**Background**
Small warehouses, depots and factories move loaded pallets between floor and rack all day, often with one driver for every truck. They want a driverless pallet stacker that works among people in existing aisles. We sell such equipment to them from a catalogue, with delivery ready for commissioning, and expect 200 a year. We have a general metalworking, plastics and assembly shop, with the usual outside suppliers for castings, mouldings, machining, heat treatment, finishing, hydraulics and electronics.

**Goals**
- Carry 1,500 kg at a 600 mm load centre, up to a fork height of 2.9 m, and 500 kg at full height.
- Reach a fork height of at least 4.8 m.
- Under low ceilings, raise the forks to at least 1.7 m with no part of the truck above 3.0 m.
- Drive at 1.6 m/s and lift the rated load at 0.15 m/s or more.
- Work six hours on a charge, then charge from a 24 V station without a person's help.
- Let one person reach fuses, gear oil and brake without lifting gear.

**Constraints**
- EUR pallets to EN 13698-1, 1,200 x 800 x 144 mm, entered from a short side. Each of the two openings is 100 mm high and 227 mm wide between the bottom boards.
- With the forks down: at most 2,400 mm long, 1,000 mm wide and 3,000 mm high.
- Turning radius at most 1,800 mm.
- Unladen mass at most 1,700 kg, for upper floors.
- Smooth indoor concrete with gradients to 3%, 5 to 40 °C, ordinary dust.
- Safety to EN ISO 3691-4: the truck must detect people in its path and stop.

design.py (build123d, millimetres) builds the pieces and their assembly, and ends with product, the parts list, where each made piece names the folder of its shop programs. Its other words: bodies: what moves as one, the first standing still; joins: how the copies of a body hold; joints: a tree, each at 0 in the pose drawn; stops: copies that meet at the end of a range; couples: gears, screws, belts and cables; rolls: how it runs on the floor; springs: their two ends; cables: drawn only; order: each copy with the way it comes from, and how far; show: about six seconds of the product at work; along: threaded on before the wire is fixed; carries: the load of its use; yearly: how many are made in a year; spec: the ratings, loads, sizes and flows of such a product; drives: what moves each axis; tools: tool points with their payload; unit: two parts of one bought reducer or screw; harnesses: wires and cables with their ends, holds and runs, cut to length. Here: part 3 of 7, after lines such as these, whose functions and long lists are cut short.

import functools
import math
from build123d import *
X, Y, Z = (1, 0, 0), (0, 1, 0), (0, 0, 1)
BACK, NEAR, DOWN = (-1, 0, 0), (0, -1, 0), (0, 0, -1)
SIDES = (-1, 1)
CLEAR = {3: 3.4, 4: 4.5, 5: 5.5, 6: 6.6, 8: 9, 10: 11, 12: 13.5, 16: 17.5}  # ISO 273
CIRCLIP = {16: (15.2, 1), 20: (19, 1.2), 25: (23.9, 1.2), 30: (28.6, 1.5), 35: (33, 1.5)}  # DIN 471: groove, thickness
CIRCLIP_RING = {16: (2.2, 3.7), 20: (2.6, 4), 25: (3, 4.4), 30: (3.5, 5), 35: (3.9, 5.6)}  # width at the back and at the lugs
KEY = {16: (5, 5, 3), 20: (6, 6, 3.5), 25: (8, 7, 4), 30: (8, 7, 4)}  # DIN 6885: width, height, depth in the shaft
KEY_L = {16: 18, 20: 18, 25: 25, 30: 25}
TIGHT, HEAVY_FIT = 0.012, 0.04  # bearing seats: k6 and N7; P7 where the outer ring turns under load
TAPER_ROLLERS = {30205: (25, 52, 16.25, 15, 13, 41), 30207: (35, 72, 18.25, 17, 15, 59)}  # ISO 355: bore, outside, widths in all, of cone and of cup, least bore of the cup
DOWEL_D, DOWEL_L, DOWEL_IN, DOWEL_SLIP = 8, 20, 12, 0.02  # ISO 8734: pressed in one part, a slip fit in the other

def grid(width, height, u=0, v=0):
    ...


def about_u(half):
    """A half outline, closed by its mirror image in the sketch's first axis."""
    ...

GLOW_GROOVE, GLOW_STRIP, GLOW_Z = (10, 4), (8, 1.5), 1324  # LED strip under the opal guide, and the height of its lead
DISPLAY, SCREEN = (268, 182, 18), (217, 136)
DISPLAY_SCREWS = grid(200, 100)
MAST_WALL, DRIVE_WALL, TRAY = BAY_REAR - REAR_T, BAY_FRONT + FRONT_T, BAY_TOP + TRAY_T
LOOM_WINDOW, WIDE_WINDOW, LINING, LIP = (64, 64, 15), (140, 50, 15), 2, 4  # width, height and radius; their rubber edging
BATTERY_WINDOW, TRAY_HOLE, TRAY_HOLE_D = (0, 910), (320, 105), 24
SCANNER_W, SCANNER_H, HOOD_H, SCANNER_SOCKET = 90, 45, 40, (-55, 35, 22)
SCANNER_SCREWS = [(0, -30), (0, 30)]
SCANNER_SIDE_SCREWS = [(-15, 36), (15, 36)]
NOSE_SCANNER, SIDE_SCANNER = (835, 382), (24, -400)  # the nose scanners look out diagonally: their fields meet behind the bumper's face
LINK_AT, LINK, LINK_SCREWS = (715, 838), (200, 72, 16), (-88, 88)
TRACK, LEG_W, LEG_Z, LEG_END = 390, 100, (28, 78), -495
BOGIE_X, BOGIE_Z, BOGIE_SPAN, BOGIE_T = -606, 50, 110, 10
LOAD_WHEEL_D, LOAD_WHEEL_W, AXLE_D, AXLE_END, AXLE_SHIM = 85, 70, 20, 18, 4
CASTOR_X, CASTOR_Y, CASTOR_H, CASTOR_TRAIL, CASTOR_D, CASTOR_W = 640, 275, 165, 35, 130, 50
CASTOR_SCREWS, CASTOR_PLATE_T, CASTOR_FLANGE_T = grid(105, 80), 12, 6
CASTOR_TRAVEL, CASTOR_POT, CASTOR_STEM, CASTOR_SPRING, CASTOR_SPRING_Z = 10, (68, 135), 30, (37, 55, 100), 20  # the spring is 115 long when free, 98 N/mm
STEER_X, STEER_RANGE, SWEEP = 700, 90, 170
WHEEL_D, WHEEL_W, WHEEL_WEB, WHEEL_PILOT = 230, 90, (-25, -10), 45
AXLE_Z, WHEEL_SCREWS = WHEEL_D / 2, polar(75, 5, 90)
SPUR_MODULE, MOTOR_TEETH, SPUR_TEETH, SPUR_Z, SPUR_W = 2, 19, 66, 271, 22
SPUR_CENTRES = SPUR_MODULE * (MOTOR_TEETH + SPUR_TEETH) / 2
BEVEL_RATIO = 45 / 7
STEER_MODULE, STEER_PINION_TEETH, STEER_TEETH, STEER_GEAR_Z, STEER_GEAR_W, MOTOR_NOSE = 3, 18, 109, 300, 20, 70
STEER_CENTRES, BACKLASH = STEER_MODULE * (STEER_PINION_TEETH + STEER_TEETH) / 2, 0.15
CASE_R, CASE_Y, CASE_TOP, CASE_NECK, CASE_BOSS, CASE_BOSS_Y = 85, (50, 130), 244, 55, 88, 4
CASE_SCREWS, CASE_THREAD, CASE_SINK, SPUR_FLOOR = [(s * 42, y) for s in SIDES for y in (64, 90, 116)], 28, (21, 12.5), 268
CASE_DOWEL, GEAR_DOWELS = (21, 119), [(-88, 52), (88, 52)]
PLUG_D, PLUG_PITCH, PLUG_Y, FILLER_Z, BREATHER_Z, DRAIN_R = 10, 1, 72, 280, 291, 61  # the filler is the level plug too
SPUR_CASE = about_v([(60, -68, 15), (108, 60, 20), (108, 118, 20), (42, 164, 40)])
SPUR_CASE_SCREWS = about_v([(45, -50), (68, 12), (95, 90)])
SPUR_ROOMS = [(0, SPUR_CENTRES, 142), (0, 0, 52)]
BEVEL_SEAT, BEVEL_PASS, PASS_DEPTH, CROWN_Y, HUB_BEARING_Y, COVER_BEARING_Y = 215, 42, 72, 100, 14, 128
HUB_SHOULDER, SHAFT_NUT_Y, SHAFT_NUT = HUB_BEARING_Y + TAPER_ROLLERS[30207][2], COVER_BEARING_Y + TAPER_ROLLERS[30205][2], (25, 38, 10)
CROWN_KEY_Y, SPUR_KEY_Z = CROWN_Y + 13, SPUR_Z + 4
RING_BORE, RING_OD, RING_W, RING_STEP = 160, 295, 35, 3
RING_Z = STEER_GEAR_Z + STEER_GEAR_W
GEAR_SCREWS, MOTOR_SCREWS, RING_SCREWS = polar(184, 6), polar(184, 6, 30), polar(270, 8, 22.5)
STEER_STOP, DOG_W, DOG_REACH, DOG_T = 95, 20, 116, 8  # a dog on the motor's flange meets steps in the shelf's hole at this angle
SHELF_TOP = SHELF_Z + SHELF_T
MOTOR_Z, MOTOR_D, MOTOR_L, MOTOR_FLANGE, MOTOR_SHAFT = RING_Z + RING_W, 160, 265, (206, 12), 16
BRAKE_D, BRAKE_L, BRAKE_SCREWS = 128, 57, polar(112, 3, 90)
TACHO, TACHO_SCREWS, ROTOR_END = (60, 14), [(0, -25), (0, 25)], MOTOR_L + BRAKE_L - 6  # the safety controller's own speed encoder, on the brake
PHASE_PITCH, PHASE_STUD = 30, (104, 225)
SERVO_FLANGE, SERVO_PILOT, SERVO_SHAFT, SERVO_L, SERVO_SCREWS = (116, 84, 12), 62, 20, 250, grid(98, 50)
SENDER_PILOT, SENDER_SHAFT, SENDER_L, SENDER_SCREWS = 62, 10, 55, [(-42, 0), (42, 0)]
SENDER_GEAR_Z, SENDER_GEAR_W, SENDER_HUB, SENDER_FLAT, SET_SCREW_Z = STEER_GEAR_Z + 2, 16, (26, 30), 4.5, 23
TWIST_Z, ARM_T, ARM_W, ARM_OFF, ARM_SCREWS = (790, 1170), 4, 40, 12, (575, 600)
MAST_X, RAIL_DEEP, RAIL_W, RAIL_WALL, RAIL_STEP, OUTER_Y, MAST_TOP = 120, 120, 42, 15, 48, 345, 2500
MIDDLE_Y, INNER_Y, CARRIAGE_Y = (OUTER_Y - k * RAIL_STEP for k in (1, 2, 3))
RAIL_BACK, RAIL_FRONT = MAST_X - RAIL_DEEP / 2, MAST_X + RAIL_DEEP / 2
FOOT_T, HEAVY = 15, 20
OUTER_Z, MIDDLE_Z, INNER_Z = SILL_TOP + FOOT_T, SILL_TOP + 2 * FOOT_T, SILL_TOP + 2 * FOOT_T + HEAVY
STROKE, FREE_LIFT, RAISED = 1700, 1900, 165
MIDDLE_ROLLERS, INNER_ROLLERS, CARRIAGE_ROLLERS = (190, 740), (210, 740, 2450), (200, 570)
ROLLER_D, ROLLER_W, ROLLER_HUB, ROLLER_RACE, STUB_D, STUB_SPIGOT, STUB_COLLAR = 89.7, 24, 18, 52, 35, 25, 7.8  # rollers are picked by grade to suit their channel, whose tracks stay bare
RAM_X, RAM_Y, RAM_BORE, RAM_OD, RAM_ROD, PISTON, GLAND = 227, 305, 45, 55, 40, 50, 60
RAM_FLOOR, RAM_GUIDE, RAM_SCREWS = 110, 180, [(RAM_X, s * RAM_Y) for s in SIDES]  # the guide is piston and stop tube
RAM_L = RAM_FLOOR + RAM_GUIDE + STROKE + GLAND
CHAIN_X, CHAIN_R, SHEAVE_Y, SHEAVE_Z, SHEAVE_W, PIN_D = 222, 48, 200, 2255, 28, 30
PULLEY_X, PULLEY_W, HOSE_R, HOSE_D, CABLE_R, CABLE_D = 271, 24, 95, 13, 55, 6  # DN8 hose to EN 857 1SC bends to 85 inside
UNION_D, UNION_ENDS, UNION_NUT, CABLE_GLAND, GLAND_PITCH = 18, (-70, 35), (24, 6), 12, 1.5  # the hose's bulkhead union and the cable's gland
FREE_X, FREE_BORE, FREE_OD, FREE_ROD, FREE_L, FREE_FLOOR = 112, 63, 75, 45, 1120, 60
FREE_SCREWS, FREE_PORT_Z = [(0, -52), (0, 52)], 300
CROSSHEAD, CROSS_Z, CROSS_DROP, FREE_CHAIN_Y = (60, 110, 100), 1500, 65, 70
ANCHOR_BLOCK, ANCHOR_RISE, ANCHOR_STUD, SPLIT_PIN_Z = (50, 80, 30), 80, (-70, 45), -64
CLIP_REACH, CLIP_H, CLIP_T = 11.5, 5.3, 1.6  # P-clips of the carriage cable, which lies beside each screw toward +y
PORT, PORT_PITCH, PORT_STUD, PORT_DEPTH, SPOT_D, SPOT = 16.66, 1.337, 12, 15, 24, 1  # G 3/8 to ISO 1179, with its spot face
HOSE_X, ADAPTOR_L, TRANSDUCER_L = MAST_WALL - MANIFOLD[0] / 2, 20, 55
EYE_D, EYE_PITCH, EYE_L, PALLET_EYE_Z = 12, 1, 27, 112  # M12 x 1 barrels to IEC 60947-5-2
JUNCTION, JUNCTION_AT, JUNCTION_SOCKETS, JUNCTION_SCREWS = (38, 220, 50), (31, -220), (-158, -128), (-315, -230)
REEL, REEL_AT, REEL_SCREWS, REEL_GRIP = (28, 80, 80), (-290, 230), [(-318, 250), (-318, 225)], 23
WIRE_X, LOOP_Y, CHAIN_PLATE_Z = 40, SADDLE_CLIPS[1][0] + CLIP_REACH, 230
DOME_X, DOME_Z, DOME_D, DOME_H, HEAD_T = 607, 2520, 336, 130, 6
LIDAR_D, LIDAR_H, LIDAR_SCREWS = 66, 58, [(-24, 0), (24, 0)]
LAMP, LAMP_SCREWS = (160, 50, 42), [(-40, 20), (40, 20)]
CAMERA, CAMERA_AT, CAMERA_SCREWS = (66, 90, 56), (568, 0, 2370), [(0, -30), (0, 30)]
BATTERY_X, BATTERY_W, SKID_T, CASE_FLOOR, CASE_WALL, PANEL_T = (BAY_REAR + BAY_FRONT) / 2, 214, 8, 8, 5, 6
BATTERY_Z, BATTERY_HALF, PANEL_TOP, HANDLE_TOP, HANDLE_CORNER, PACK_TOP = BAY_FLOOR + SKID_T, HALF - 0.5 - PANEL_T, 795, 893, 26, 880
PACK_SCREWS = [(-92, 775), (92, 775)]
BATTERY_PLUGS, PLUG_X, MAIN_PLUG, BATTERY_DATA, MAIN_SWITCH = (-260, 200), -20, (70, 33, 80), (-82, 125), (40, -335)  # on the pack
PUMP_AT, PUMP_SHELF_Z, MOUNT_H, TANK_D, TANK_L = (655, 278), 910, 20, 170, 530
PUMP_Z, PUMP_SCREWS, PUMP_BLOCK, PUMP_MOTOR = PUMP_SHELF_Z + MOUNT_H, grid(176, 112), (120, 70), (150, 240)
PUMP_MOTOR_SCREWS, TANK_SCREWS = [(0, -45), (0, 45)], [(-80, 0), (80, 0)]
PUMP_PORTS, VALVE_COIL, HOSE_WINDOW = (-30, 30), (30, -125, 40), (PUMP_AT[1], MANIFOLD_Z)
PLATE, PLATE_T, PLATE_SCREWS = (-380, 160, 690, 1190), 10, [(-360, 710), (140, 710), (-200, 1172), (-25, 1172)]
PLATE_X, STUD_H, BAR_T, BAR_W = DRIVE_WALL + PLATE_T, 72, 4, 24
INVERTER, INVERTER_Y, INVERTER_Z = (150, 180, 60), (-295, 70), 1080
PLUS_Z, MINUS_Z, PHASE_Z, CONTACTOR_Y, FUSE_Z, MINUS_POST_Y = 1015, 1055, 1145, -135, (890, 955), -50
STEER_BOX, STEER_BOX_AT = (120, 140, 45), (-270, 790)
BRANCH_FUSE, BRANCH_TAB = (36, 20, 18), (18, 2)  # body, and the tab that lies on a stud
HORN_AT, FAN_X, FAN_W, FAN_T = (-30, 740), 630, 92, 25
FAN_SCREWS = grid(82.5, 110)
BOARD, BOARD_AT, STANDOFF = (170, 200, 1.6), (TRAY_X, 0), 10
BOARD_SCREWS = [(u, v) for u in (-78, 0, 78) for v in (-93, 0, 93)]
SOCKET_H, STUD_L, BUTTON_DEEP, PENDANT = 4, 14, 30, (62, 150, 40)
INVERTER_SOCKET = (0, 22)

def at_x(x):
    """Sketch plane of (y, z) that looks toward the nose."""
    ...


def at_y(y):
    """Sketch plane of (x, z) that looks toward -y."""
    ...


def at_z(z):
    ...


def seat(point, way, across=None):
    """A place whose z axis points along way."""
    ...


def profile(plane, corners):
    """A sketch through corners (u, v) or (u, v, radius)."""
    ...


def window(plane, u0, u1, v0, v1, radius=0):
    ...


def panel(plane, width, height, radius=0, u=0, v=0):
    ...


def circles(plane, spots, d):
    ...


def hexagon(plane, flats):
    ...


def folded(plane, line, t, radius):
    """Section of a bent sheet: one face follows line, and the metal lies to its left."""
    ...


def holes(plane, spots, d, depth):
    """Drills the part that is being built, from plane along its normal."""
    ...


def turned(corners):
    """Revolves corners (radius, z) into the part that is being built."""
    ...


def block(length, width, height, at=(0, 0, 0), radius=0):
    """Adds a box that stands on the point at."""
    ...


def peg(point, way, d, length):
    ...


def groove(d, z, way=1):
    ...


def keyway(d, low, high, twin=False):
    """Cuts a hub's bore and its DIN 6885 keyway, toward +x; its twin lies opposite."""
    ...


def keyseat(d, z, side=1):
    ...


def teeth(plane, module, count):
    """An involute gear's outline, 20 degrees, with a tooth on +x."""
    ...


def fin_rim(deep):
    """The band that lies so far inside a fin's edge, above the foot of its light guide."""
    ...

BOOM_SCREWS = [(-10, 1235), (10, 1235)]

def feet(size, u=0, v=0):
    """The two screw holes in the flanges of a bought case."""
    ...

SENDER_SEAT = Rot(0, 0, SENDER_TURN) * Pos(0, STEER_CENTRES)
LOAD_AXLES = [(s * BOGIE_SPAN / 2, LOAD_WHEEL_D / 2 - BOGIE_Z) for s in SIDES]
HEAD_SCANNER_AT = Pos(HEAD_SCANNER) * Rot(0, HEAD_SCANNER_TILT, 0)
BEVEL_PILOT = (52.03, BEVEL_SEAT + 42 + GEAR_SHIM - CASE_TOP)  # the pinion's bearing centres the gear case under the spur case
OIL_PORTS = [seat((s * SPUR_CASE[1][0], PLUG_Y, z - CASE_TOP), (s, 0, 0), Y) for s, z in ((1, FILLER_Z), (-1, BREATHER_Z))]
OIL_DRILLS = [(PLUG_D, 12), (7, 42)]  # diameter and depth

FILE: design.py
def make_spur_case():
    height, floor = STEER_GEAR_Z - CASE_TOP, SPUR_FLOOR - CASE_TOP
    with BuildPart() as case:
        extrude(profile(Plane.XY, SPUR_CASE), amount=height)
        for x, y, d in SPUR_ROOMS:
            holes(at_z(floor), [(x, y)], d, height)
        holes(Plane.XY, [(0, SPUR_CENTRES)], BEVEL_PASS, floor)
        holes(Plane.XY, [(0, SPUR_CENTRES)], *BEVEL_PILOT)
        holes(Plane.XY, CASE_SCREWS, CLEAR[10], floor)
        holes(at_z(floor - CASE_SINK[1]), CASE_SCREWS, *CASE_SINK)
        holes(Plane.XY, SPUR_CASE_SCREWS, CLEAR[10], height)
        holes(Plane.XY, [CASE_DOWEL, *GEAR_DOWELS], DOWEL_D + DOWEL_SLIP, height)
        for port in OIL_PORTS:
            for d, depth in OIL_DRILLS:
                holes(Plane(port), [(0, 0)], d, -depth)
    return case.part


def make_pinion(module, count, width, bore):
    with BuildPart() as pinion:
        extrude(teeth(Plane.XY, module, count), amount=width)
        keyway(bore, 0, width)
    return pinion.part


def make_sender_pinion():
    with BuildPart() as pinion:
        extrude(teeth(Plane.XY, STEER_MODULE, STEER_PINION_TEETH), amount=SENDER_GEAR_W)
        peg((0, 0, 0), Z, *SENDER_HUB)
        holes(Plane.XY, [(0, 0)], SENDER_SHAFT, SENDER_HUB[1])
        holes(Plane.YZ, [(0, SET_SCREW_Z)], 4, SENDER_HUB[0] / 2)
    return pinion.part


SPUR_HUB = BEVEL_SEAT + 42 - SPUR_Z
SPUR_BOSS = [(16.7, SPUR_HUB), (16.7, SPUR_HUB + 1), (19, SPUR_HUB + 1), (19, 0)]


def make_spur_wheel():
    with BuildPart() as wheel:
        extrude(teeth(Plane.XY, SPUR_MODULE, SPUR_TEETH), amount=SPUR_W)
        turned([(0, 0), (0, SPUR_HUB), *SPUR_BOSS])
        keyway(25, SPUR_HUB, SPUR_W)
    return wheel.part


def make_steering_gear():
    """Lid of the spur case and gear in one; its x is the truck's y."""
    turn = lambda spots: [(v, -u) for u, v in spots]
    with BuildPart() as gear:
        extrude(teeth(Plane.XY, STEER_MODULE, STEER_TEETH), amount=STEER_GEAR_W)
        holes(Plane.XY, [(0, 0)], MOTOR_NOSE, STEER_GEAR_W)
        holes(Plane.XY, turn(GEAR_DOWELS), DOWEL_D, STEER_GEAR_W)
        holes(Plane.XY, turn(SPUR_CASE_SCREWS), 10, STEER_GEAR_W)
        holes(Plane.XY, turn(GEAR_SCREWS), CLEAR[10], STEER_GEAR_W)
        holes(Plane.XY, turn(GEAR_SCREWS), 18, 11)
    return gear.part


DOG_SCREWS = [MOTOR_SCREWS[0], MOTOR_SCREWS[-1]]


def make_steering_dog():
    with BuildPart() as dog:
        extrude(circles(Plane.XY, [(0, 0)], MOTOR_FLANGE[0]), amount=DOG_T)
        extrude(window(Plane.XY, 0, DOG_REACH, -DOG_W / 2, DOG_W / 2), amount=DOG_T)
        extrude(profile(Plane.XY, about_u([(0, 0), (DOG_REACH, DOG_REACH * math.tan(math.radians(40)))])), amount=DOG_T, mode=Mode.INTERSECT)
        holes(Plane.XY, [(0, 0)], MOTOR_D + 2, DOG_T)
        holes(Plane.XY, DOG_SCREWS, CLEAR[10], DOG_T)
    return dog.part


def make_motor_arm():
    """Holds the motor's cables on the steering axis."""
    x, knee = -MOTOR_D / 2 - 4, MOTOR_Z + MOTOR_L + BRAKE_L + 25
    with BuildPart() as arm:
        extrude(folded(Plane.XZ, [(x, ARM_SCREWS[0] - 12), (x, knee), (-ARM_OFF, knee), (-ARM_OFF, TWIST_Z[0] + 15)], ARM_T, 5), amount=ARM_W / 2, both=True)
        holes(at_x(x), [(0, z) for z in ARM_SCREWS], CLEAR[6], -ARM_T)
    return arm.part


def make_cable_boom():
    x, knee = STEER_X - ARM_OFF - ARM_T, TWIST_Z[1] + 35
    with BuildPart() as boom:
        extrude(folded(Plane.XZ, [(DRIVE_WALL, BOOM_SCREWS[0][1] + 12), (DRIVE_WALL, knee), (x, knee), (x, TWIST_Z[1] - 15)], ARM_T, 5), amount=ARM_W / 2, both=True)
        holes(at_x(DRIVE_WALL), BOOM_SCREWS, CLEAR[6], ARM_T)
    return boom.part


# ---------------------------------------------------------------- power panel and board

CONTACTOR = (80, 110, 60)
CONTACTOR_AT = (CONTACTOR_Y, (PLUS_Z + FUSE_Z[1]) / 2)
PANEL_UNITS = [*[(INVERTER, (y, INVERTER_Z)) for y in INVERTER_Y], (CONTACTOR, CONTACTOR_AT), (STEER_BOX, STEER_BOX_AT)]
PANEL_SCREWS = [p for size, at in PANEL_UNITS for p in feet(size, *at)]
POSTS = [(CONTACTOR_Y, FUSE_Z[0]), (MINUS_POST_Y, MINUS_Z)]


def make_controller_plate():
    with BuildPart() as plate:
        extrude(window(Plane.YZ, *PLATE, 8), amount=PLATE_T)
        extrude(panel(Plane.YZ, WIDE_WINDOW[0] + 3 * LIP, WIDE_WINDOW[1] + 3 * LIP, WIDE_WINDOW[2], *BATTERY_WINDOW), amount=PLATE_T, mode=Mode.SUBTRACT)
        holes(Plane.YZ, PLATE_SCREWS, CLEAR[8], PLATE_T)
        holes(Plane.YZ, PANEL_SCREWS, 5, PLATE_T)
        holes(Plane.YZ, [*POSTS, HORN_AT], 8, PLATE_T)
    return plate.part


def make_busbar(feed):
    with BuildPart() as bar:
        extrude(window(Plane.YZ, INVERTER_Y[0] - 14, INVERTER_Y[1] + 14, -BAR_W / 2, BAR_W / 2, 4), amount=BAR_T)
        holes(Plane.YZ, [(y, 0) for y in (*INVERTER_Y, feed)], CLEAR[8], BAR_T)
    return bar.part


def make_io_board():
    with BuildPart() as board:
        block(*BOARD)
        holes(Plane.XY, BOARD_SCREWS, 3.2, BOARD[2])
    return board.part


# ---------------------------------------------------------------- standard parts

HEADS = {"ISO4762": {3: (5.5, 2.5), 4: (7, 3), 5: (8.5, 4), 6: (10, 5), 8: (13, 6), 10: (16, 8), 12: (18, 10), 16: (24, 14)},
         "ISO7380": {4: (7.6, 2.5), 5: (9.5, 3), 6: (10.5, 4), 8: (14, 5), 10: (17.5, 6)}, "ISO10642": {4: (8.96, 2.5), 6: (13.44, 4)}, "TAPPING": {4.2: (8, 2.5)}}  # head, key


@functools.cache
def make_screw(standard, d, length):
    head, key = HEADS[standard][d]
    r, big = d / 2, head / 2
    top, outline = {"ISO4762": (d, [(r, 0), (big, 0), (big, 0.9 * d), (big - 0.09 * d, d)]),
                    "ISO10642": (0, [(r, r - big), (big, 0)]), "TAPPING": (0.83 * d, [(r, 0), (big, 0), (big, 0.48 * d), (0.65 * big, 0.83 * d)])}.get(standard, (0.55 * d, [(r, 0), (big, 0), (big, 0.08 * d), (0.8 * big, 0.33 * d), (0.42 * big, 0.55 * d)]))
    tip = [(0.4, -length), (r, 0.8 * d - length)] if standard == "TAPPING" else [(r - 0.5, -length), (r, 0.5 - length)]
    with BuildPart() as screw:
        turned([(0, -length), *tip, *outline, (0, top)])
        extrude(hexagon(at_z(top), key), amount=-0.45 * d, mode=Mode.SUBTRACT)
    return screw.part


def make_set_screw(d, length):
    with BuildPart() as screw:
        turned([(0, -length), (d / 2 - 0.5, -length), (d / 2, 0.5 - length), (d / 2, 0), (0, 0)])
        extrude(hexagon(Plane.XY, d / 2), amount=-0.6 * d, mode=Mode.SUBTRACT)
    return screw.part


def make_nut(d, flats, height):
    with BuildPart() as nut:
        extrude(hexagon(Plane.XY, flats), amount=height)
        holes(Plane.XY, [(0, 0)], d, height)
    return nut.part


def make_ring(bore, outside, width):
    with BuildPart() as ring:
        turned([(bore / 2, 0), (outside / 2, 0), (outside / 2, width), (bore / 2, width)])
    return ring.part


def make_inner_ring(bore, outside, width):
    return make_ring(bore, bore + 0.32 * (outside - bore), width)


def make_outer_ring(bore, outside, width):
    return make_ring(bore + 0.32 * (outside - bore) + 0.1, outside, width)


def make_taper_cup(number):
    _, outside, _, _, cup, least = TAPER_ROLLERS[number]
    with BuildPart() as ring:
        turned([(least / 2, 0), (outside / 2, 0), (outside / 2, cup), (least / 2 + cup / 4, cup)])
    return ring.part


def make_taper_cone(number):
    """The inner ring with its rollers; z = 0 is the back of the cup."""
    bore, _, width, cone, cup, least = TAPER_ROLLERS[number]
    race = lambda z: (least / 2 + z / 4 - 0.05, z)
    with BuildPart() as ring:
        turned([(bore / 2, width - cone), race(width - cone), race(cup), (least / 2 - 2, width), (bore / 2, width)])
    return ring.part


def make_shaft_nut():
    _, outside, width = SHAFT_NUT
    with BuildPart() as nut:
        add(make_ring(*SHAFT_NUT))
        with PolarLocations(outside / 2, 4):
            Box(4, 5, 2 * width, mode=Mode.SUBTRACT)
    return nut.part


def make_pin(d, length, bore=0):
    with BuildPart() as pin:
        turned([(bore / 2, 0), (d / 2 - 0.5, 0), (d / 2, 1), (d / 2, length - 1), (d / 2 - 0.5, length), (bore / 2, length)])
    return pin.part


def make_oil_plug():
    with BuildPart() as plug:
        turned([(0, -8), (PLUG_D / 2, -8), (PLUG_D / 2, 0), (7, 0), (7, 3), (0, 3)])
        extrude(hexagon(at_z(3), 5), amount=-5, mode=Mode.SUBTRACT)
    return plug.part


def make_breather():
    with BuildPart() as breather:
        extrude(hexagon(Plane.XY, 13), amount=5)
        turned([(0, -8), (PLUG_D / 2, -8), (PLUG_D / 2, 7), (6.5, 7), (6.5, 13, 2), (0, 13)])
    return breather.part


def make_circlip(d):
    root, t = CIRCLIP[d]
    back, lug = CIRCLIP_RING[d]
    with BuildPart() as clip:
        extrude(circles(Plane.XY, [(0, 0.2 * back)], root + 1.6 * back), amount=t)
        extrude(window(Plane.XY, -6, 6, -d, 0), amount=t)
        extrude(circles(Plane.XY, [(0, 0)], root + 2 * lug), amount=t, mode=Mode.INTERSECT)
        holes(Plane.XY, [(0, 0)], root, t)
        holes(Plane.XY, [(s * 4, -math.sqrt((root / 2 + lug - 2) ** 2 - 16)) for s in SIDES], 2, t)
        extrude(window(Plane.XY, -2, 2, -d, 0), amount=t, mode=Mode.SUBTRACT)
    return clip.part


def make_key(d):
    with BuildPart() as key:
        with BuildSketch(Plane.YZ):
            SlotOverall(KEY_L[d], KEY[d][0], rotation=90)
        extrude(amount=KEY[d][1])
    return key.part


def make_standoff(d, flats, length, stud):
    with BuildPart() as post:
        extrude(hexagon(Plane.XY, flats), amount=length)
        peg((0, 0, 0), DOWN, d, stud)
        holes(at_z(length), [(0, 0)], d, -2.4 * d)
    return post.part


def make_u_bolt():
    r, reach = FREE_OD / 2 + 4, RAIL_FRONT + HEAVY + 10 - FREE_X
    with BuildPart() as bolt:
        revolve(circles(Plane.YZ, [(r, 0)], 8), axis=Axis.Z, revolution_arc=180)
        extrude(circles(Plane.YZ, [(-r, 0), (r, 0)], 8), amount=reach)
    return bolt.part


def make_chain_anchor():
    """Its stud passes through a plate whose top is z = 0; the nut under the plate draws the chain up, the one on it locks."""
    low, high = ANCHOR_STUD
    with BuildPart() as anchor:
        peg((0, 0, low), Z, 16, high - low)
        block(20, 22, ANCHOR_RISE - high, at=(0, 0, high), radius=3)
        peg((0, -13, ANCHOR_RISE - 10), Y, 7, 26)
        holes(at_x(-8), [(0, SPLIT_PIN_Z)], 4, 16)
    return anchor.part


def make_split_pin():
    with BuildPart() as pin:
        peg((-9, 0, 0), X, 3.6, 18)
        extrude(circles(Plane.XY, [(-11.6, 0)], 7.1), amount=1.5, both=True)
        holes(at_z(-2), [(-11.6, 0)], 3.5, 4)
        extrude(profile(Plane.XY, about_u([(8.1, 1.5), (12, 9), (13.5, 8.2), (9.5, 0)])), amount=1.5, both=True)
    return pin.part


def make_cable_clip():
    with BuildPart() as clip:
        extrude(window(Plane.XY, -6, CLIP_REACH, -6, 6), amount=CLIP_T)
        peg((CLIP_REACH, -6, CLIP_H), Y, 2 * CLIP_H - 0.2, 12)
        holes(at_y(6), [(CLIP_REACH, CLIP_H)], CABLE_D, 12)
        holes(Plane.XY, [(0, 0)], 5.3, CLIP_T)
    return clip.part


def make_cable_gland():
    with BuildPart() as gland:
        extrude(hexagon(Plane.XY, 14), amount=4.6)
        turned([(0, -6), (CABLE_GLAND / 2, -6), (CABLE_GLAND / 2, 7), (7, 7), (7, 19, 3), (0, 19)])
        holes(at_z(-6), [(0, 0)], CABLE_D, 25)
    return gland.part


def make_rubber_mount():
    with BuildPart() as mount:
        peg((0, 0, 0), Z, 30, MOUNT_H)
        peg((0, 0, 0), DOWN, 8, 10)
        holes(at_z(MOUNT_H), [(0, 0)], 8, -12)
    return mount.part


def make_edging(size, t):
    """Rubber edging round a window in a wall that lies from z = 0 to t."""
    outline = lambda z, more: panel(at_z(z), size[0] + 2 * more, size[1] + 2 * more, size[2] + more)
    with BuildPart() as edging:
        extrude(outline(-LINING, LIP), amount=t + 2 * LINING)
        extrude(outline(0, LIP), amount=t, mode=Mode.SUBTRACT)
        extrude(outline(0, 0), amount=t)
        extrude(outline(-LINING, -LINING), amount=t + 2 * LINING, mode=Mode.SUBTRACT)
    return edging.part


def make_grommet(d, t):
    r, lip = d / 2, d / 2 + d / 16
    with BuildPart() as grommet:
        turned([(r - 3, -LINING), (lip, -LINING, 1.5), (lip, 0), (r, 0), (r, t), (lip, t), (lip, t + LINING, 1.5), (r - 3, t + LINING)])
    return grommet.part


def make_wire_eye():
    with BuildPart() as eye:
        turned([(0, 9), (3, 9), (3, 0), (6, 0), (6, -6), (2.5, -10), (2.5, -24), (0, -24)])
    return eye.part


# ---------------------------------------------------------------- bought wheels, rollers and gearing


def make_mast_roller():
    r = ROLLER_D / 2
    with BuildPart() as roller:
        turned([(ROLLER_RACE / 2, 0), (r, 0, 2), (r, ROLLER_W, 3), (31, ROLLER_W), (28, ROLLER_HUB), (ROLLER_RACE / 2, ROLLER_HUB)])
    return roller.part


def make_load_wheel():
    half = LOAD_WHEEL_W / 2
    with BuildPart() as wheel:
        turned(about_u([(LOAD_WHEEL_D / 2, half, 4), (23.5 - TIGHT / 2, half), (23.5 - TIGHT / 2, half - 14), (20, half - 14)]))
    return wheel.part


def make_drive_wheel():
    r, half, (back, face) = WHEEL_D / 2, WHEEL_W / 2, WHEEL_WEB
    with BuildPart() as wheel:
        turned([(WHEEL_PILOT / 2, back), (72, back), (78, -half), (r, -half, 8), (r, half, 8), (78, half), (72, face), (WHEEL_PILOT / 2, face)])
        holes(at_z(back), WHEEL_SCREWS, CLEAR[10], face - back)
    return wheel.part


def make_castor_top():
    """The flange with its spring pot, in which the stem slides."""
    (d, height), stem, collar = CASTOR_POT, CASTOR_STEM / 2 + 0.05, CASTOR_SPRING_Z - 6
    with BuildPart() as top:
        block(135, 110, CASTOR_FLANGE_T, at=(0, 0, -CASTOR_FLANGE_T), radius=10)
        peg((0, 0, 0), Z, d, height)
        holes(Plane.XY, CASTOR_SCREWS, CLEAR[10], -CASTOR_FLANGE_T)
        holes(at_z(-CASTOR_FLANGE_T), [(0, 0)], 2 * stem, CASTOR_FLANGE_T + height)
        holes(at_z(collar), [(0, 0)], d - 8, CASTOR_SPRING[2] + 6)
    return top.part


SWIVEL_TOP = -CASTOR_FLANGE_T - CASTOR_TRAVEL


def make_castor_stem():
    r, seat_z = CASTOR_STEM / 2, CASTOR_SPRING_Z
    swivel = [(u, SWIVEL_TOP - v) for u, v in ((0, 16), (22, 16), (22, 13), (r, 13), (r, 3), (40, 3), (40, 0), (r, 0))]
    with BuildPart() as stem:
        turned([*swivel, (r, seat_z - 6), (28, seat_z - 6), (28, seat_z), (r, seat_z), (r, CASTOR_POT[1]), (0, CASTOR_POT[1])])
    return stem.part


def make_castor_fork():
    axle, half = CASTOR_D / 2 - CASTOR_H, CASTOR_W / 2 + 0.3
    with BuildPart() as fork:
        peg((0, 0, SWIVEL_TOP - 3.1), DOWN, 92, 9.8)
        holes(at_z(SWIVEL_TOP), [(0, 0)], CASTOR_STEM + 0.1, -16)
        for s in SIDES:
            extrude(profile(at_y(s * (half + 2.5) + 2.5), [(-30, SWIVEL_TOP - 9), (30, SWIVEL_TOP - 9), (18 - CASTOR_TRAIL, axle - 16, 10), (-18 - CASTOR_TRAIL, axle - 16, 10)]), amount=5)
        peg((-CASTOR_TRAIL, -half - 5.5, axle), Y, 20, 2 * half + 11)
    return fork.part


def make_castor_wheel():
    with BuildPart() as wheel:
        turned(about_u([(CASTOR_D / 2, CASTOR_W / 2, 6), (48, CASTOR_W / 2), (44, 12), (24, 12), (22, CASTOR_W / 2), (10.05, CASTOR_W / 2)]))
    return wheel.part


def slewing_track(play):
    r, middle = (RING_BORE + RING_OD) / 4 + play, (RING_W + RING_STEP) / 2
    return [(r, middle - 10), (r + 10, middle), (r, middle + 10)]


def make_slewing_inner():
    track = slewing_track(-0.03)
    with BuildPart() as ring:
        turned([(RING_BORE / 2, 0), (track[0][0], 0), *track, (track[0][0], RING_W), (RING_BORE / 2, RING_W)])
        holes(Plane.XY, GEAR_SCREWS + MOTOR_SCREWS, 10, RING_W)
    return ring.part

def make_slewing_outer():
    track, top = slewing_track(0.03), RING_W + RING_STEP
    with BuildPart() as ring:
        turned([(RING_OD / 2, RING_STEP), (track[0][0], RING_STEP), *track, (track[0][0], top), (RING_OD / 2, top)])
        holes(Plane.XY, RING_SCREWS, 10, top)
    return ring.part


def make_bevel_pinion():
    """Pinion shaft of the bevel set, from the wheel's axis upward."""
    shoulder, clip = BEVEL_SEAT - AXLE_Z, SPUR_Z + SPUR_W - AXLE_Z
    with BuildPart() as shaft:
        turned([(0, 42), (42 / BEVEL_RATIO, 42), (64 / BEVEL_RATIO, 64), (16, 72), (16, shoulder), (12.5 + TIGHT / 2, shoulder), (12.5 + TIGHT / 2, shoulder + 41), (12.5, shoulder + 42), *groove(25, clip), (12.5, clip + 4), (0, clip + 4)])
        extrude(keyseat(25, SPUR_KEY_Z - AXLE_Z), amount=10, mode=Mode.SUBTRACT)
    return shaft.part


def make_crown_wheel():
    cone = lambda r: (r, SPUR_CENTRES + r / BEVEL_RATIO + 0.3)
    with BuildPart() as crown:
        turned([(10, CROWN_Y), (38, CROWN_Y), cone(42), cone(63), (63, CROWN_Y + 12), (26, CROWN_Y + 14), (24, COVER_BEARING_Y - 5), (20.5, COVER_BEARING_Y - 5), (20.5, COVER_BEARING_Y - 1), (16.5, COVER_BEARING_Y - 1), (16.5, COVER_BEARING_Y), (10, COVER_BEARING_Y)])
        keyway(30, CROWN_Y, COVER_BEARING_Y, twin=True)
    return crown.part


# ---------------------------------------------------------------- bought motors and hydraulics


def make_traction_stator():
    r, nose, (flange, t) = MOTOR_D / 2, MOTOR_NOSE / 2 - 0.015, MOTOR_FLANGE
    with BuildPart() as stator:
        turned([(12.55, -52), (nose - 1, -52), (nose, -51), (nose, -10), (r - 1, -10), (r - 0.03, -9), (r - 0.03, 0), (flange / 2, 0), (flange / 2, t), (r, t), (r, MOTOR_L), (10.05, MOTOR_L),
                (10.05, MOTOR_L - 30), (45.5, MOTOR_L - 30), (45.5, 30), (12.55, 30)])
        holes(Plane.XY, MOTOR_SCREWS, CLEAR[10], t)
        holes(at_z(MOTOR_L), BRAKE_SCREWS, 6, -16)
        block(30, 2.5 * PHASE_PITCH, 40, at=(r, 0, PHASE_STUD[1] - 25))
        block(10, ARM_W, 50, at=(1 - r, 0, ARM_SCREWS[0] - 12 - MOTOR_Z))
        holes(at_x(-r - 4), [(0, z - MOTOR_Z) for z in ARM_SCREWS], 6, 12)
        for k in (-1, 0, 1):
            peg((r, k * PHASE_PITCH, PHASE_STUD[1]), X, 14, PHASE_STUD[0] - r)
    return stator.part


def make_traction_rotor():
    low, high = SPUR_Z - MOTOR_Z, SPUR_Z + SPUR_W - MOTOR_Z
    with BuildPart() as rotor:
        turned([(0, low - 2.5), (8, low - 2.5), *groove(MOTOR_SHAFT, low, -1), (8, high), (12.5, high), (12.5, 30.1), (45, 30.1), (45, MOTOR_L - 30.1), (10, MOTOR_L - 30.1), (10, ROTOR_END), (0, ROTOR_END)])
        holes(at_z(ROTOR_END), [(0, 0)], 6, -12)
        extrude(keyseat(MOTOR_SHAFT, (low + high) / 2), amount=10, mode=Mode.SUBTRACT)
        extrude(keyseat(20, MOTOR_L + 19), amount=10, mode=Mode.SUBTRACT)
    return rotor.part


def make_brake_body():
    r = BRAKE_D / 2
    with BuildPart() as body:
        turned([(18, 0), (r, 0), (r, 9), (r - 2, 9), (r - 2, 18), (r, 18), (r, BRAKE_L, 2), (18, BRAKE_L), (18, 18.1), (51, 18.1), (51, 8.9), (18, 8.9)])
        holes(Plane.XY, BRAKE_SCREWS, CLEAR[6], BRAKE_L)
        holes(at_z(BRAKE_L), TACHO_SCREWS, 4, -10)
    return body.part


def make_brake_disc():
    with BuildPart() as disc:
        turned([(5, 9), (50, 9), (50, 18), (17, 18), (17, 29), (5, 29)])
        keyway(20, 9, 29)
    return disc.part


def make_speed_encoder():
    with BuildPart() as encoder:
        peg((0, 0, 0), Z, *TACHO)
        holes(Plane.XY, TACHO_SCREWS, CLEAR[4], TACHO[1])
    return encoder.part


def make_speed_magnet():
    with BuildPart() as magnet:
        extrude(hexagon(Plane.XY, 13), amount=5)
        peg((0, 0, 0), DOWN, 6, 9)
    return magnet.part


def make_servo_case():
    pilot = SERVO_PILOT / 2
    with BuildPart() as case:
        block(*SERVO_FLANGE, radius=8)
        turned([(0, -45), (pilot - 1, -45), (pilot, -44), (pilot, 0), (40, 0), (40, 100), (0, 100)])
        block(80, 80, SERVO_L - 100, at=(0, 0, 100), radius=10)
        holes(at_z(-45), [(0, 0)], 25.1, 60)
        holes(at_z(15), [(0, 0)], 60.2, 20.2)
        holes(Plane.XY, SERVO_SCREWS, CLEAR[8], SERVO_FLANGE[2])
    return case.part


def make_servo_output():
    low, high = STEER_GEAR_Z - SHELF_TOP, RING_Z - SHELF_TOP
    with BuildPart() as shaft:
        turned([(0, low - 4), (10, low - 4), *groove(SERVO_SHAFT, low, -1), (10, high), (12.5, high), (12.5, 15.1), (30, 15.1), (30, 35.1), (0, 35.1)])
        extrude(keyseat(SERVO_SHAFT, (low + high) / 2), amount=10, mode=Mode.SUBTRACT)
    return shaft.part


def make_sender_case():
    with BuildPart() as case:
        block(98, 68, 4, radius=8)
        turned([(0, -40), (SENDER_PILOT / 2, -40), (SENDER_PILOT / 2, 0), (29, 0), (29, SENDER_L, 3), (0, SENDER_L)])
        holes(at_z(-40), [(0, 0)], 12.1, 50)
        holes(at_z(10), [(0, 0)], 30.2, 5.2)
        holes(Plane.XY, SENDER_SCREWS, CLEAR[5], 4)
        peg((0, 0, SENDER_L), Z, 14, SOCKET_H)
    return case.part


def make_sender_shaft():
    low, r = SENDER_GEAR_Z - SHELF_TOP, SENDER_SHAFT / 2 - 0.01
    high = low + SENDER_HUB[1]
    with BuildPart() as shaft:
        turned([(0, low), (r, low), (r, high), (6, high), (6, 10.1), (15, 10.1), (15, 15.1), (0, 15.1)])
        extrude(window(at_x(SENDER_FLAT), -r, r, low, high - 1), amount=1, mode=Mode.SUBTRACT)
    return shaft.part


def barrel(bore, outside, rod, length, floor):
    turned([(0, 0), (outside / 2, 0), (outside / 2, length, 2), (rod / 2 + 0.05, length), (rod / 2 + 0.05, length - GLAND), (bore / 2, length - GLAND), (bore / 2, floor), (0, floor)])


def plunger(bore, rod, floor, top, guide=PISTON):
    turned([(0, floor), (bore / 2 - 0.05, floor), (bore / 2 - 0.05, floor + guide), (rod / 2, floor + guide), (rod / 2, top), (0, top)])


RAM_PORT = (HOSE_X - RAM_X, 0, 120)
RAM_TOP, FREE_TOP = MAST_TOP - HEAVY - OUTER_Z, CROSS_Z - CROSS_DROP - INNER_Z


def make_lift_barrel():
    with BuildPart() as tube:
        barrel(RAM_BORE, RAM_OD, RAM_ROD, RAM_L, RAM_FLOOR)
        holes(Plane.XY, [(0, 0)], 12, 22)
        holes(at_x(8), [(0, RAM_PORT[2] - 35)], PORT, 20)
    return tube.part


def make_lift_rod():
    with BuildPart() as rod:
        plunger(RAM_BORE, RAM_ROD, RAM_FLOOR, RAM_TOP, RAM_GUIDE)
        holes(at_z(RAM_TOP), [(0, 0)], 12, -26)
    return rod.part


def make_burst_valve():
    """Banjo elbow with a hose-burst valve, in the cylinder's coordinates."""
    x, _, top = RAM_PORT
    with BuildPart() as valve:
        peg((RAM_OD / 2 - PORT_STUD, 0, top - 35), X, PORT, x)
        peg((RAM_OD / 2, 0, top - 35), X, 24, 32)
        peg((x, 0, top - 35), Z, 18, 35)
    return valve.part


def make_port_fitting(length):
    with BuildPart() as fitting:
        extrude(hexagon(at_z(2), 22), amount=7)
        turned([(0, -PORT_STUD), (PORT / 2, -PORT_STUD), (PORT / 2, 0), (10.9, 0), (10.9, 2), (9, 2), (9, length, 2), (0, length)])
    return fitting.part


def make_hose_union():
    """A long bulkhead union: its two nuts tension the hose over the pulley."""
    low, high = UNION_ENDS
    with BuildPart() as union:
        peg((0, 0, low), Z, UNION_D, high - low)
    return union.part


def make_free_barrel():
    end = Vector(PULLEY_X - FREE_X, SHEAVE_Y - HOSE_R, 0)
    with BuildPart() as tube:
        barrel(FREE_BORE, FREE_OD, FREE_ROD, FREE_L, FREE_FLOOR)
        block(FREE_OD + 2, 130, FOOT_T, radius=12)
        holes(Plane.XY, FREE_SCREWS, CLEAR[10], FOOT_T)
        with BuildLine() as feed:  # its feed pipe, with the burst valve
            FilletPolyline((FREE_BORE / 2 + 2, 0, 80), (end.X, 0, 80), (end.X, end.Y, 80), (end.X, end.Y, FREE_PORT_Z - INNER_Z), radius=30)
        sweep(circles(at_x(FREE_BORE / 2 + 2), [(0, 80)], 14), feed.line)
    return tube.part


def make_free_rod():
    with BuildPart() as rod:
        plunger(FREE_BORE, FREE_ROD, FREE_FLOOR, FREE_TOP)
        peg((0, 0, FREE_TOP), Z, 24, 28)
    return rod.part


def make_pump_block():
    side, height = PUMP_BLOCK
    with BuildPart() as valves:
        block(200, 140, 10, radius=12)
        block(side, side, height)
        holes(Plane.XY, PUMP_SCREWS + PUMP_MOTOR_SCREWS, CLEAR[8], height)
        holes(Plane.XY, TANK_SCREWS, CLEAR[5], 10)
        block(80, 56, 90, at=(0, 0, -90), radius=20)  # gear pump
        turned([(0, -90), (9, -90), (9, 40 - TANK_L), (35, 40 - TANK_L), (35, 14 - TANK_L), (0, 14 - TANK_L)])  # suction pipe and strainer
        peg((VALVE_COIL[0], -side / 2, VALVE_COIL[2]), NEAR, 38, -VALVE_COIL[1] - side / 2)  # lowering valve
        peg((side / 2, 28, 40), X, 24, 30)  # relief valve
        peg((side / 2, 51, 50), X, 16, 18)  # test point
        peg((side / 2, -25, 45), X, 24, 40)
        peg((side / 2 + 40, -25, 30), Z, 36, 55)  # filler and breather
    return valves.part


PUMP_STUD = (-PUMP_MOTOR[0] / 2 - 22, PUMP_BLOCK[1] + 170)


def make_pump_motor():
    d, length = PUMP_MOTOR
    with BuildPart() as motor:
        turned([(0, PUMP_BLOCK[1]), (d / 2, PUMP_BLOCK[1]), (d / 2, PUMP_BLOCK[1] + length, 12), (0, PUMP_BLOCK[1] + length)])
        holes(at_z(PUMP_BLOCK[1]), PUMP_MOTOR_SCREWS, 8, 16)
        block(3 * PHASE_PITCH, 30, 40, at=(0, 2 - d / 2, PUMP_STUD[1] - 25))
        for k in (-1, 0, 1):
            peg((k * PHASE_PITCH, *PUMP_STUD), Y, 16, 20)
    return motor.part


def make_pump_tank():
    with BuildPart() as tank:
        turned([(0, -TANK_L), (TANK_D / 2, -TANK_L, 25), (TANK_D / 2, 0), (TANK_D / 2 - 11, 0), (TANK_D / 2 - 11, -18), (TANK_D / 2 - 4, -18), (TANK_D / 2 - 4, 4 - TANK_L, 21), (0, 4 - TANK_L)])
        holes(Plane.XY, TANK_SCREWS, 5, -14)
    return tank.part


# ---------------------------------------------------------------- bought electrics


def flanged_case(size):
    """Adds a case that stands on a base plate with two screw flanges."""
    block(size[0], size[1], 4, radius=3)
    block(size[0] - 28, size[1], size[2], radius=5)
    holes(Plane.XY, feet(size), CLEAR[5], 4)


def make_unit(size, sockets=()):
    with BuildPart() as unit:
        flanged_case(size)
        for u, v in sockets:
            block(22, 18, SOCKET_H, at=(u, v, size[2]), radius=2)
    return unit.part


INVERTER_STUDS = [(0, PLUS_Z - INVERTER_Z), (0, MINUS_Z - INVERTER_Z)]
CONTACTOR_STUDS = [(0, z - CONTACTOR_AT[1]) for z in (PLUS_Z, FUSE_Z[1])]


def make_power_unit(size, studs, phases=()):
    with BuildPart() as unit:
        flanged_case(size)
        extrude(circles(Plane.XY, [*studs, *phases], 18), amount=STUD_H)
        extrude(circles(at_z(STUD_H), studs, 8), amount=STUD_L)
        if phases:
            block(22, 18, SOCKET_H, at=(*INVERTER_SOCKET, size[2]), radius=2)
    return unit.part


def make_terminal_post():
    with BuildPart() as post:
        turned([(0, -9.5), (4, -9.5), (4, 0), (16, 0), (16, 15), (12, 20), (12, STUD_H), (4, STUD_H), (4, STUD_H + STUD_L), (0, STUD_H + STUD_L)])
    return post.part


def make_main_fuse():
    span = FUSE_Z[1] - FUSE_Z[0]
    with BuildPart() as fuse:
        block(20, span + 20, BAR_T, radius=5)
        block(22, 32, 10, radius=2)
        holes(Plane.XY, [(0, s * span / 2) for s in SIDES], CLEAR[8], BAR_T)
    return fuse.part


def make_branch_fuse():
    (length, width, height), (reach, t) = BRANCH_FUSE, BRANCH_TAB
    with BuildPart() as fuse:
        extrude(window(Plane.XY, -9, reach, -9, 9), amount=t)
        block(length, width, height, at=(reach + length / 2, 0, 0), radius=1)
        holes(Plane.XY, [(0, 0)], CLEAR[8], t)
    return fuse.part


def make_horn():
    with BuildPart() as horn:
        turned([(0, -9.5), (4, -9.5), (4, 0), (20, 0), (22, 16), (38, 20), (38, 30, 3), (0, 34)])
    return horn.part


def make_fan():
    with BuildPart() as fan:
        block(FAN_W, FAN_W, FAN_T, radius=6)
        block(FAN_W + 2, 122, 3, radius=6)
        holes(Plane.XY, [(0, 0)], FAN_W - 4, FAN_T)
        holes(Plane.XY, FAN_SCREWS, CLEAR[4], 3)
        peg((0, 0, 2), Z, 36, FAN_T - 2)
        with Locations((0, 0, FAN_T / 2)):
            with PolarLocations(31, 7):
                Box(28, 1.5, 22, rotation=(40, 0, 0))
    return fan.part


PACK_ENDS = [Plane((0, s * BATTERY_HALF, -BATTERY_Z - CASE_FLOOR), x_dir=(-s, 0, 0), z_dir=(0, s, 0)) for s in SIDES]


def make_battery_pack():
    height = PACK_TOP - BATTERY_Z - CASE_FLOOR
    with BuildPart() as pack:
        block(BATTERY_W - 2 * CASE_WALL - 1, 2 * BATTERY_HALF - 1, height, radius=8)
        for end in PACK_ENDS:
            extrude(circles(end, PACK_SCREWS, 12), amount=-12)
            holes(end, PACK_SCREWS, 6, -10)
        for y in BATTERY_PLUGS:
            block(78, 50, 44, at=(PLUG_X, y + math.copysign(25, y), height), radius=3)
        extrude(panel(at_y(BATTERY_PLUGS[0]), *MAIN_PLUG[:2], 3, PLUG_X, height + 22), amount=28, mode=Mode.SUBTRACT)
        peg((*BATTERY_DATA, height), Z, 14, SOCKET_H)
        peg((*MAIN_SWITCH, height), Z, 50, 6)
        block(44, 12, 22, at=(*MAIN_SWITCH, height), radius=4)
    return pack.part


def make_battery_plug():
    with BuildPart() as plug:
        width, thick, grip = MAIN_PLUG
        block(width, thick + 0.06, grip + 28, at=(0, 0, -28), radius=3)  # the sprung contacts hold it tight in its socket
    return plug.part


def make_scanner_housing():
    half = SCANNER_W / 2
    with BuildPart() as housing:
        extrude(profile(Plane.XY, about_u([(-half, half, 3), (half, half, 25)])), amount=SCANNER_H)
        holes(Plane.XY, SCANNER_SCREWS, 5, 12)
        for s in SIDES:
            holes(at_y(s * half), SCANNER_SIDE_SCREWS, 5, s * 10)
        peg(SCANNER_SOCKET, X, 14, 12)
    return housing.part


def make_scanner_hood():
    with BuildPart() as hood:
        turned([(0, SCANNER_H), (31, SCANNER_H), (40, SCANNER_H + HOOD_H - 8), (42, SCANNER_H + HOOD_H - 8), (42, SCANNER_H + HOOD_H, 3), (0, SCANNER_H + HOOD_H)])
    return hood.part


def make_lidar():
    r = LIDAR_D / 2
    with BuildPart() as lidar:
        turned([(0, -8), (7, -8), (7, 0), (r, 0), (r, 12), (r - 3, 14), (r - 3, LIDAR_H - 12), (r - 1, LIDAR_H - 10), (r - 1, LIDAR_H, 5), (0, LIDAR_H)])
        holes(Plane.XY, LIDAR_SCREWS, 4, 9)
    return lidar.part


def make_camera():
    with BuildPart() as camera:
        block(*CAMERA, at=(0, 0, -CAMERA[2]), radius=6)
        holes(Plane.XY, CAMERA_SCREWS, 5, -10)
        holes(at_x(CAMERA[0] / 2), [(s * 20, -CAMERA[2] / 2) for s in SIDES], 26, -2)
        peg((0, CAMERA[1] / 2, -CAMERA[2] / 2), Y, 14, 8)
    return camera.part


def make_lamp_body():
    """It lies on z = 0 and shines along +y."""
    with BuildPart() as body:
        extrude(profile(at_x(-LAMP[0] / 2), [(0, 0, 5), (LAMP[1], 0), (LAMP[1], LAMP[2]), (0, LAMP[2], 16)]), amount=LAMP[0])
        with Locations((0, 0, LAMP[2] / 2)):
            with GridLocations(14, 0, 10, 1):
                Box(6, 18, LAMP[2], mode=Mode.SUBTRACT)
        holes(Plane.XY, LAMP_SCREWS, 6, 12)
    return body.part


def make_lamp_lens():
    with BuildPart() as lens:
        extrude(panel(at_y(LAMP[1] + 14), LAMP[0] - 4, LAMP[2] - 6, 10, v=LAMP[2] / 2), amount=14)
        fillet(lens.edges().group_by(Axis.Y)[-1], 8)
    return lens.part


def make_aerial():
    with BuildPart() as aerial:
        turned([(0, -HEAD_T), (5, -HEAD_T), (5, 0), (9, 0), (9, 16), (5, 22), (4, 110, 3), (0, 110)])
    return aerial.part


def make_display_case():
    with BuildPart() as case:
        block(*DISPLAY, radius=12)
        fillet(case.edges().group_by(Axis.Z)[-1], 4)
        extrude(panel(at_z(DISPLAY[2]), SCREEN[0] + 2.4, SCREEN[1] + 2.4), amount=-2, mode=Mode.SUBTRACT)
        holes(Plane.XY, DISPLAY_SCREWS, 5, 10)
        peg((0, 0, 0), DOWN, 14, 5)
    return case.part


def make_display_glass():
    with BuildPart() as glass:
        block(*SCREEN, 1.5, at=(0, 0, DISPLAY[2] - 2))
    return glass.part


def make_button_body():
    with BuildPart() as body:
        turned([(0, -BUTTON_DEEP), (10, -BUTTON_DEEP), (10, -14), (11, -14), (11, 0), (15, 0), (15, 8, 1), (0, 8)])
    return body.part


def make_stop_head():
    with BuildPart() as head:
        turned([(0, 8), (9, 8), (9, 18), (19, 18, 1), (19, 34, 10), (0, 34)])
    return head.part


def make_push_cap():
    with BuildPart() as cap:
        turned([(0, 8), (11, 8), (11, 12, 2), (0, 12)])
    return cap.part


def make_blanking_plug():
    with BuildPart() as plug:
        turned([(0, -14), (11, -14), (11, 0), (15, 0), (15, 4, 2), (0, 4)])
    return plug.part


def make_pendant():
    with BuildPart() as pendant:
        block(*PENDANT, radius=14)
        fillet(pendant.edges().group_by(Axis.Z)[-1], 8)
        extrude(circles(at_z(PENDANT[2]), grid(24, 40), 14), amount=2)
    return pendant.part


def make_charge_link():
    with BuildPart() as link:
        block(*LINK, radius=4)
        for v in (-20, 20):
            extrude(panel(at_z(LINK[2]), 130, 14, 3, v=v), amount=-3, mode=Mode.SUBTRACT)
        holes(Plane.XY, [(u, 0) for u in LINK_SCREWS], CLEAR[4], LINK[2])
    return link.part


def make_height_encoder():
    y, z = REEL_AT
    with BuildPart() as reel:
        block(*REEL, at=(RAIL_BACK - 3 - REEL[0] / 2, y, z - REEL[2] / 2), radius=3)
        block(6, 20, REEL[2], at=(RAIL_BACK - 3, REEL_SCREWS[0][0], z - REEL[2] / 2))
        peg((WIRE_X, y, z), Z, 12, REEL[2] / 2 + 15)
        peg((WIRE_X, y, z - 25), NEAR, 14, REEL[1] / 2 + 10)
        holes(at_x(RAIL_BACK), REEL_SCREWS, CLEAR[5], -REEL_GRIP)
        holes(at_x(RAIL_BACK - REEL_GRIP), REEL_SCREWS, 10, -REEL[0])
    return reel.part


def make_junction_box():
    with BuildPart() as box:
        block(*JUNCTION, radius=4)
        holes(Plane.XY, [(3, y - JUNCTION_AT[1]) for y in JUNCTION_SCREWS], CLEAR[5], JUNCTION[2])
        extrude(circles(Plane.XY, [(3, y - JUNCTION_AT[1]) for y in JUNCTION_SOCKETS], 14), amount=-12)
    return box.part


def make_photocell():
    with BuildPart() as eye:
        turned([(0, 0), (EYE_D / 2, 0), (EYE_D / 2, EYE_L - 4), (7.5, EYE_L - 4), (7.5, EYE_L), (0, EYE_L)])
    return eye.part


def make_light_strip():
    width, t = GLOW_STRIP
    with BuildPart() as strip:
        extrude(fin_rim(GLOW_GROOVE[1]), amount=width / 2, both=True)
        extrude(fin_rim(GLOW_GROOVE[1] - t), amount=width, both=True, mode=Mode.SUBTRACT)
    return strip.part


def make_pallet():
    """EUR pallet to EN 13698-1; z = 0 is the underside of its cross boards."""
    with BuildPart() as pallet:
        for y, width in ((-350, 100), (0, 145), (350, 100)):
            block(1200, width, 22, at=(0, y, -100))
            for x in (-527.5, 0, 527.5):
                block(145, width, 78, at=(x, y, -78))
        for x in (-527.5, 0, 527.5):
            block(145, 800, 22, at=(x, 0, 0))
        for y, width in ((-327.5, 145), (-164, 100), (0, 145), (164, 100), (327.5, 145)):
            block(1200, width, 22, at=(0, y, 22))
    return pallet.part


# ---------------------------------------------------------------- places

FLIP = Rot(180, 0, 0)
MIDDLE, INNER, RAM, CARRIAGE = (Pos(0, 0, z) for z in (RAISED, 2 * RAISED, 2 * RAISED + FREE_LIFT / 2, 2 * RAISED + FREE_LIFT))


def on(face, spots):
    """Places on a plane or a place, at spots (u, v)."""
    return [(Location(face) if isinstance(face, Plane) else face) * Pos(u, v) for u, v in spots]


def under(face, spots):
    return [place * FLIP for place in on(face, spots)]


def pair(y, x=0, z=0):
    return [Pos(x, s * y, z) for s in SIDES]


def flipped(z):
    """A flat piece on the far side, and the same turned over on the near side."""
    return [Pos(0, 0, z) * FLIP, Pos(0, 0, z)]


def facing(y, x=MAST_X):
    return [Pos(x, -y), Pos(x, y) * Rot(0, 0, 180)]


def outward(y, spots):
    return [seat((x, s * y, z), (0, s, 0), X) for s in SIDES for x, z in spots]


def along(places, z):
    return [place * Pos(0, 0, z) for place in places]


def riding(stage, places):
    return [stage * place for place in places]


def placed(piece, places):
    return [place * piece for place in places]


BOGIES = pair(TRACK / 2, BOGIE_X, BOGIE_Z)
BOGIE_PINS = [p * seat((0, 0, 0), Y, X) for p in BOGIES]
LOAD_WHEELS = [p * seat((x, 0, z), Y, X) for p in BOGIES for x, z in LOAD_AXLES]
LOAD_BEARINGS = [p * end * Pos(0, 0, LOAD_WHEEL_W / 2 - 14) for p in LOAD_WHEELS for end in (FLIP, Pos())]
CASTORS = pair(CASTOR_Y, CASTOR_X, CASTOR_H)
CASTOR_WHEELS = [seat((CASTOR_X - CASTOR_TRAIL, s * CASTOR_Y, CASTOR_D / 2), Y, X) for s in SIDES]
SCANNERS = [*[seat((NOSE_SCANNER[0], s * NOSE_SCANNER[1], CASTOR_H), DOWN, (1, s, 0)) for s in SIDES], seat((*SIDE_SCANNER, CASTOR_H), DOWN, BACK), HEAD_SCANNER_AT]

AXLE = seat((STEER_X, 0, AXLE_Z), Y, X)
BEVEL = Pos(STEER_X, SPUR_CENTRES) * Rot(0, 0, 180 / SPUR_TEETH - 90)
ROTOR = Pos(STEER_X, 0) * Rot(0, 0, 90)
SERVO, SENDER = Pos(STEER_X, -STEER_CENTRES), Pos(STEER_X, 0) * SENDER_SEAT
SERVO_OUT, SENDER_IN = SERVO * Rot(0, 0, 90), SENDER * Rot(0, 0, 180 / STEER_PINION_TEETH + 90)
MOTOR = Pos(STEER_X, 0, MOTOR_Z)
SPUR_CASE_AT, BRAKE_TOP = Pos(STEER_X, 0, CASE_TOP), MOTOR * Pos(0, 0, MOTOR_L + BRAKE_L)
HUB_BEARING, COVER_BEARING = AXLE * Pos(0, 0, HUB_SHOULDER) * FLIP, AXLE * Pos(0, 0, COVER_BEARING_Y)
CASE_WASHERS = on(Pos(STEER_X, 0, SPUR_FLOOR - CASE_SINK[1]), CASE_SCREWS)
DOWELS = [SPUR_CASE_AT * Pos(*CASE_DOWEL, -DOWEL_IN), *under(Pos(STEER_X, 0, STEER_GEAR_Z + DOWEL_IN), GEAR_DOWELS)]

STUBS = [stage * p for stage, y, levels in ((MIDDLE, MIDDLE_Y, MIDDLE_ROLLERS), (INNER, INNER_Y, INNER_ROLLERS), (CARRIAGE, CARRIAGE_Y, CARRIAGE_ROLLERS)) for p in outward(y, [(MAST_X, z) for z in levels])]
MAST_SHEAVES = [MIDDLE * seat((CHAIN_X, s * SHEAVE_Y, SHEAVE_Z), X, Y) for s in SIDES]
CROSS_PIN = RAM * seat((FREE_X, 0, CROSS_Z), Y, X)
SHEAVES = [*MAST_SHEAVES, CROSS_PIN * Pos(0, 0, -FREE_CHAIN_Y), CROSS_PIN * Pos(0, 0, FREE_CHAIN_Y) * FLIP]
PULLEYS = along(MAST_SHEAVES, PULLEY_X - CHAIN_X)
RAMS = pair(RAM_Y, RAM_X, OUTER_Z)
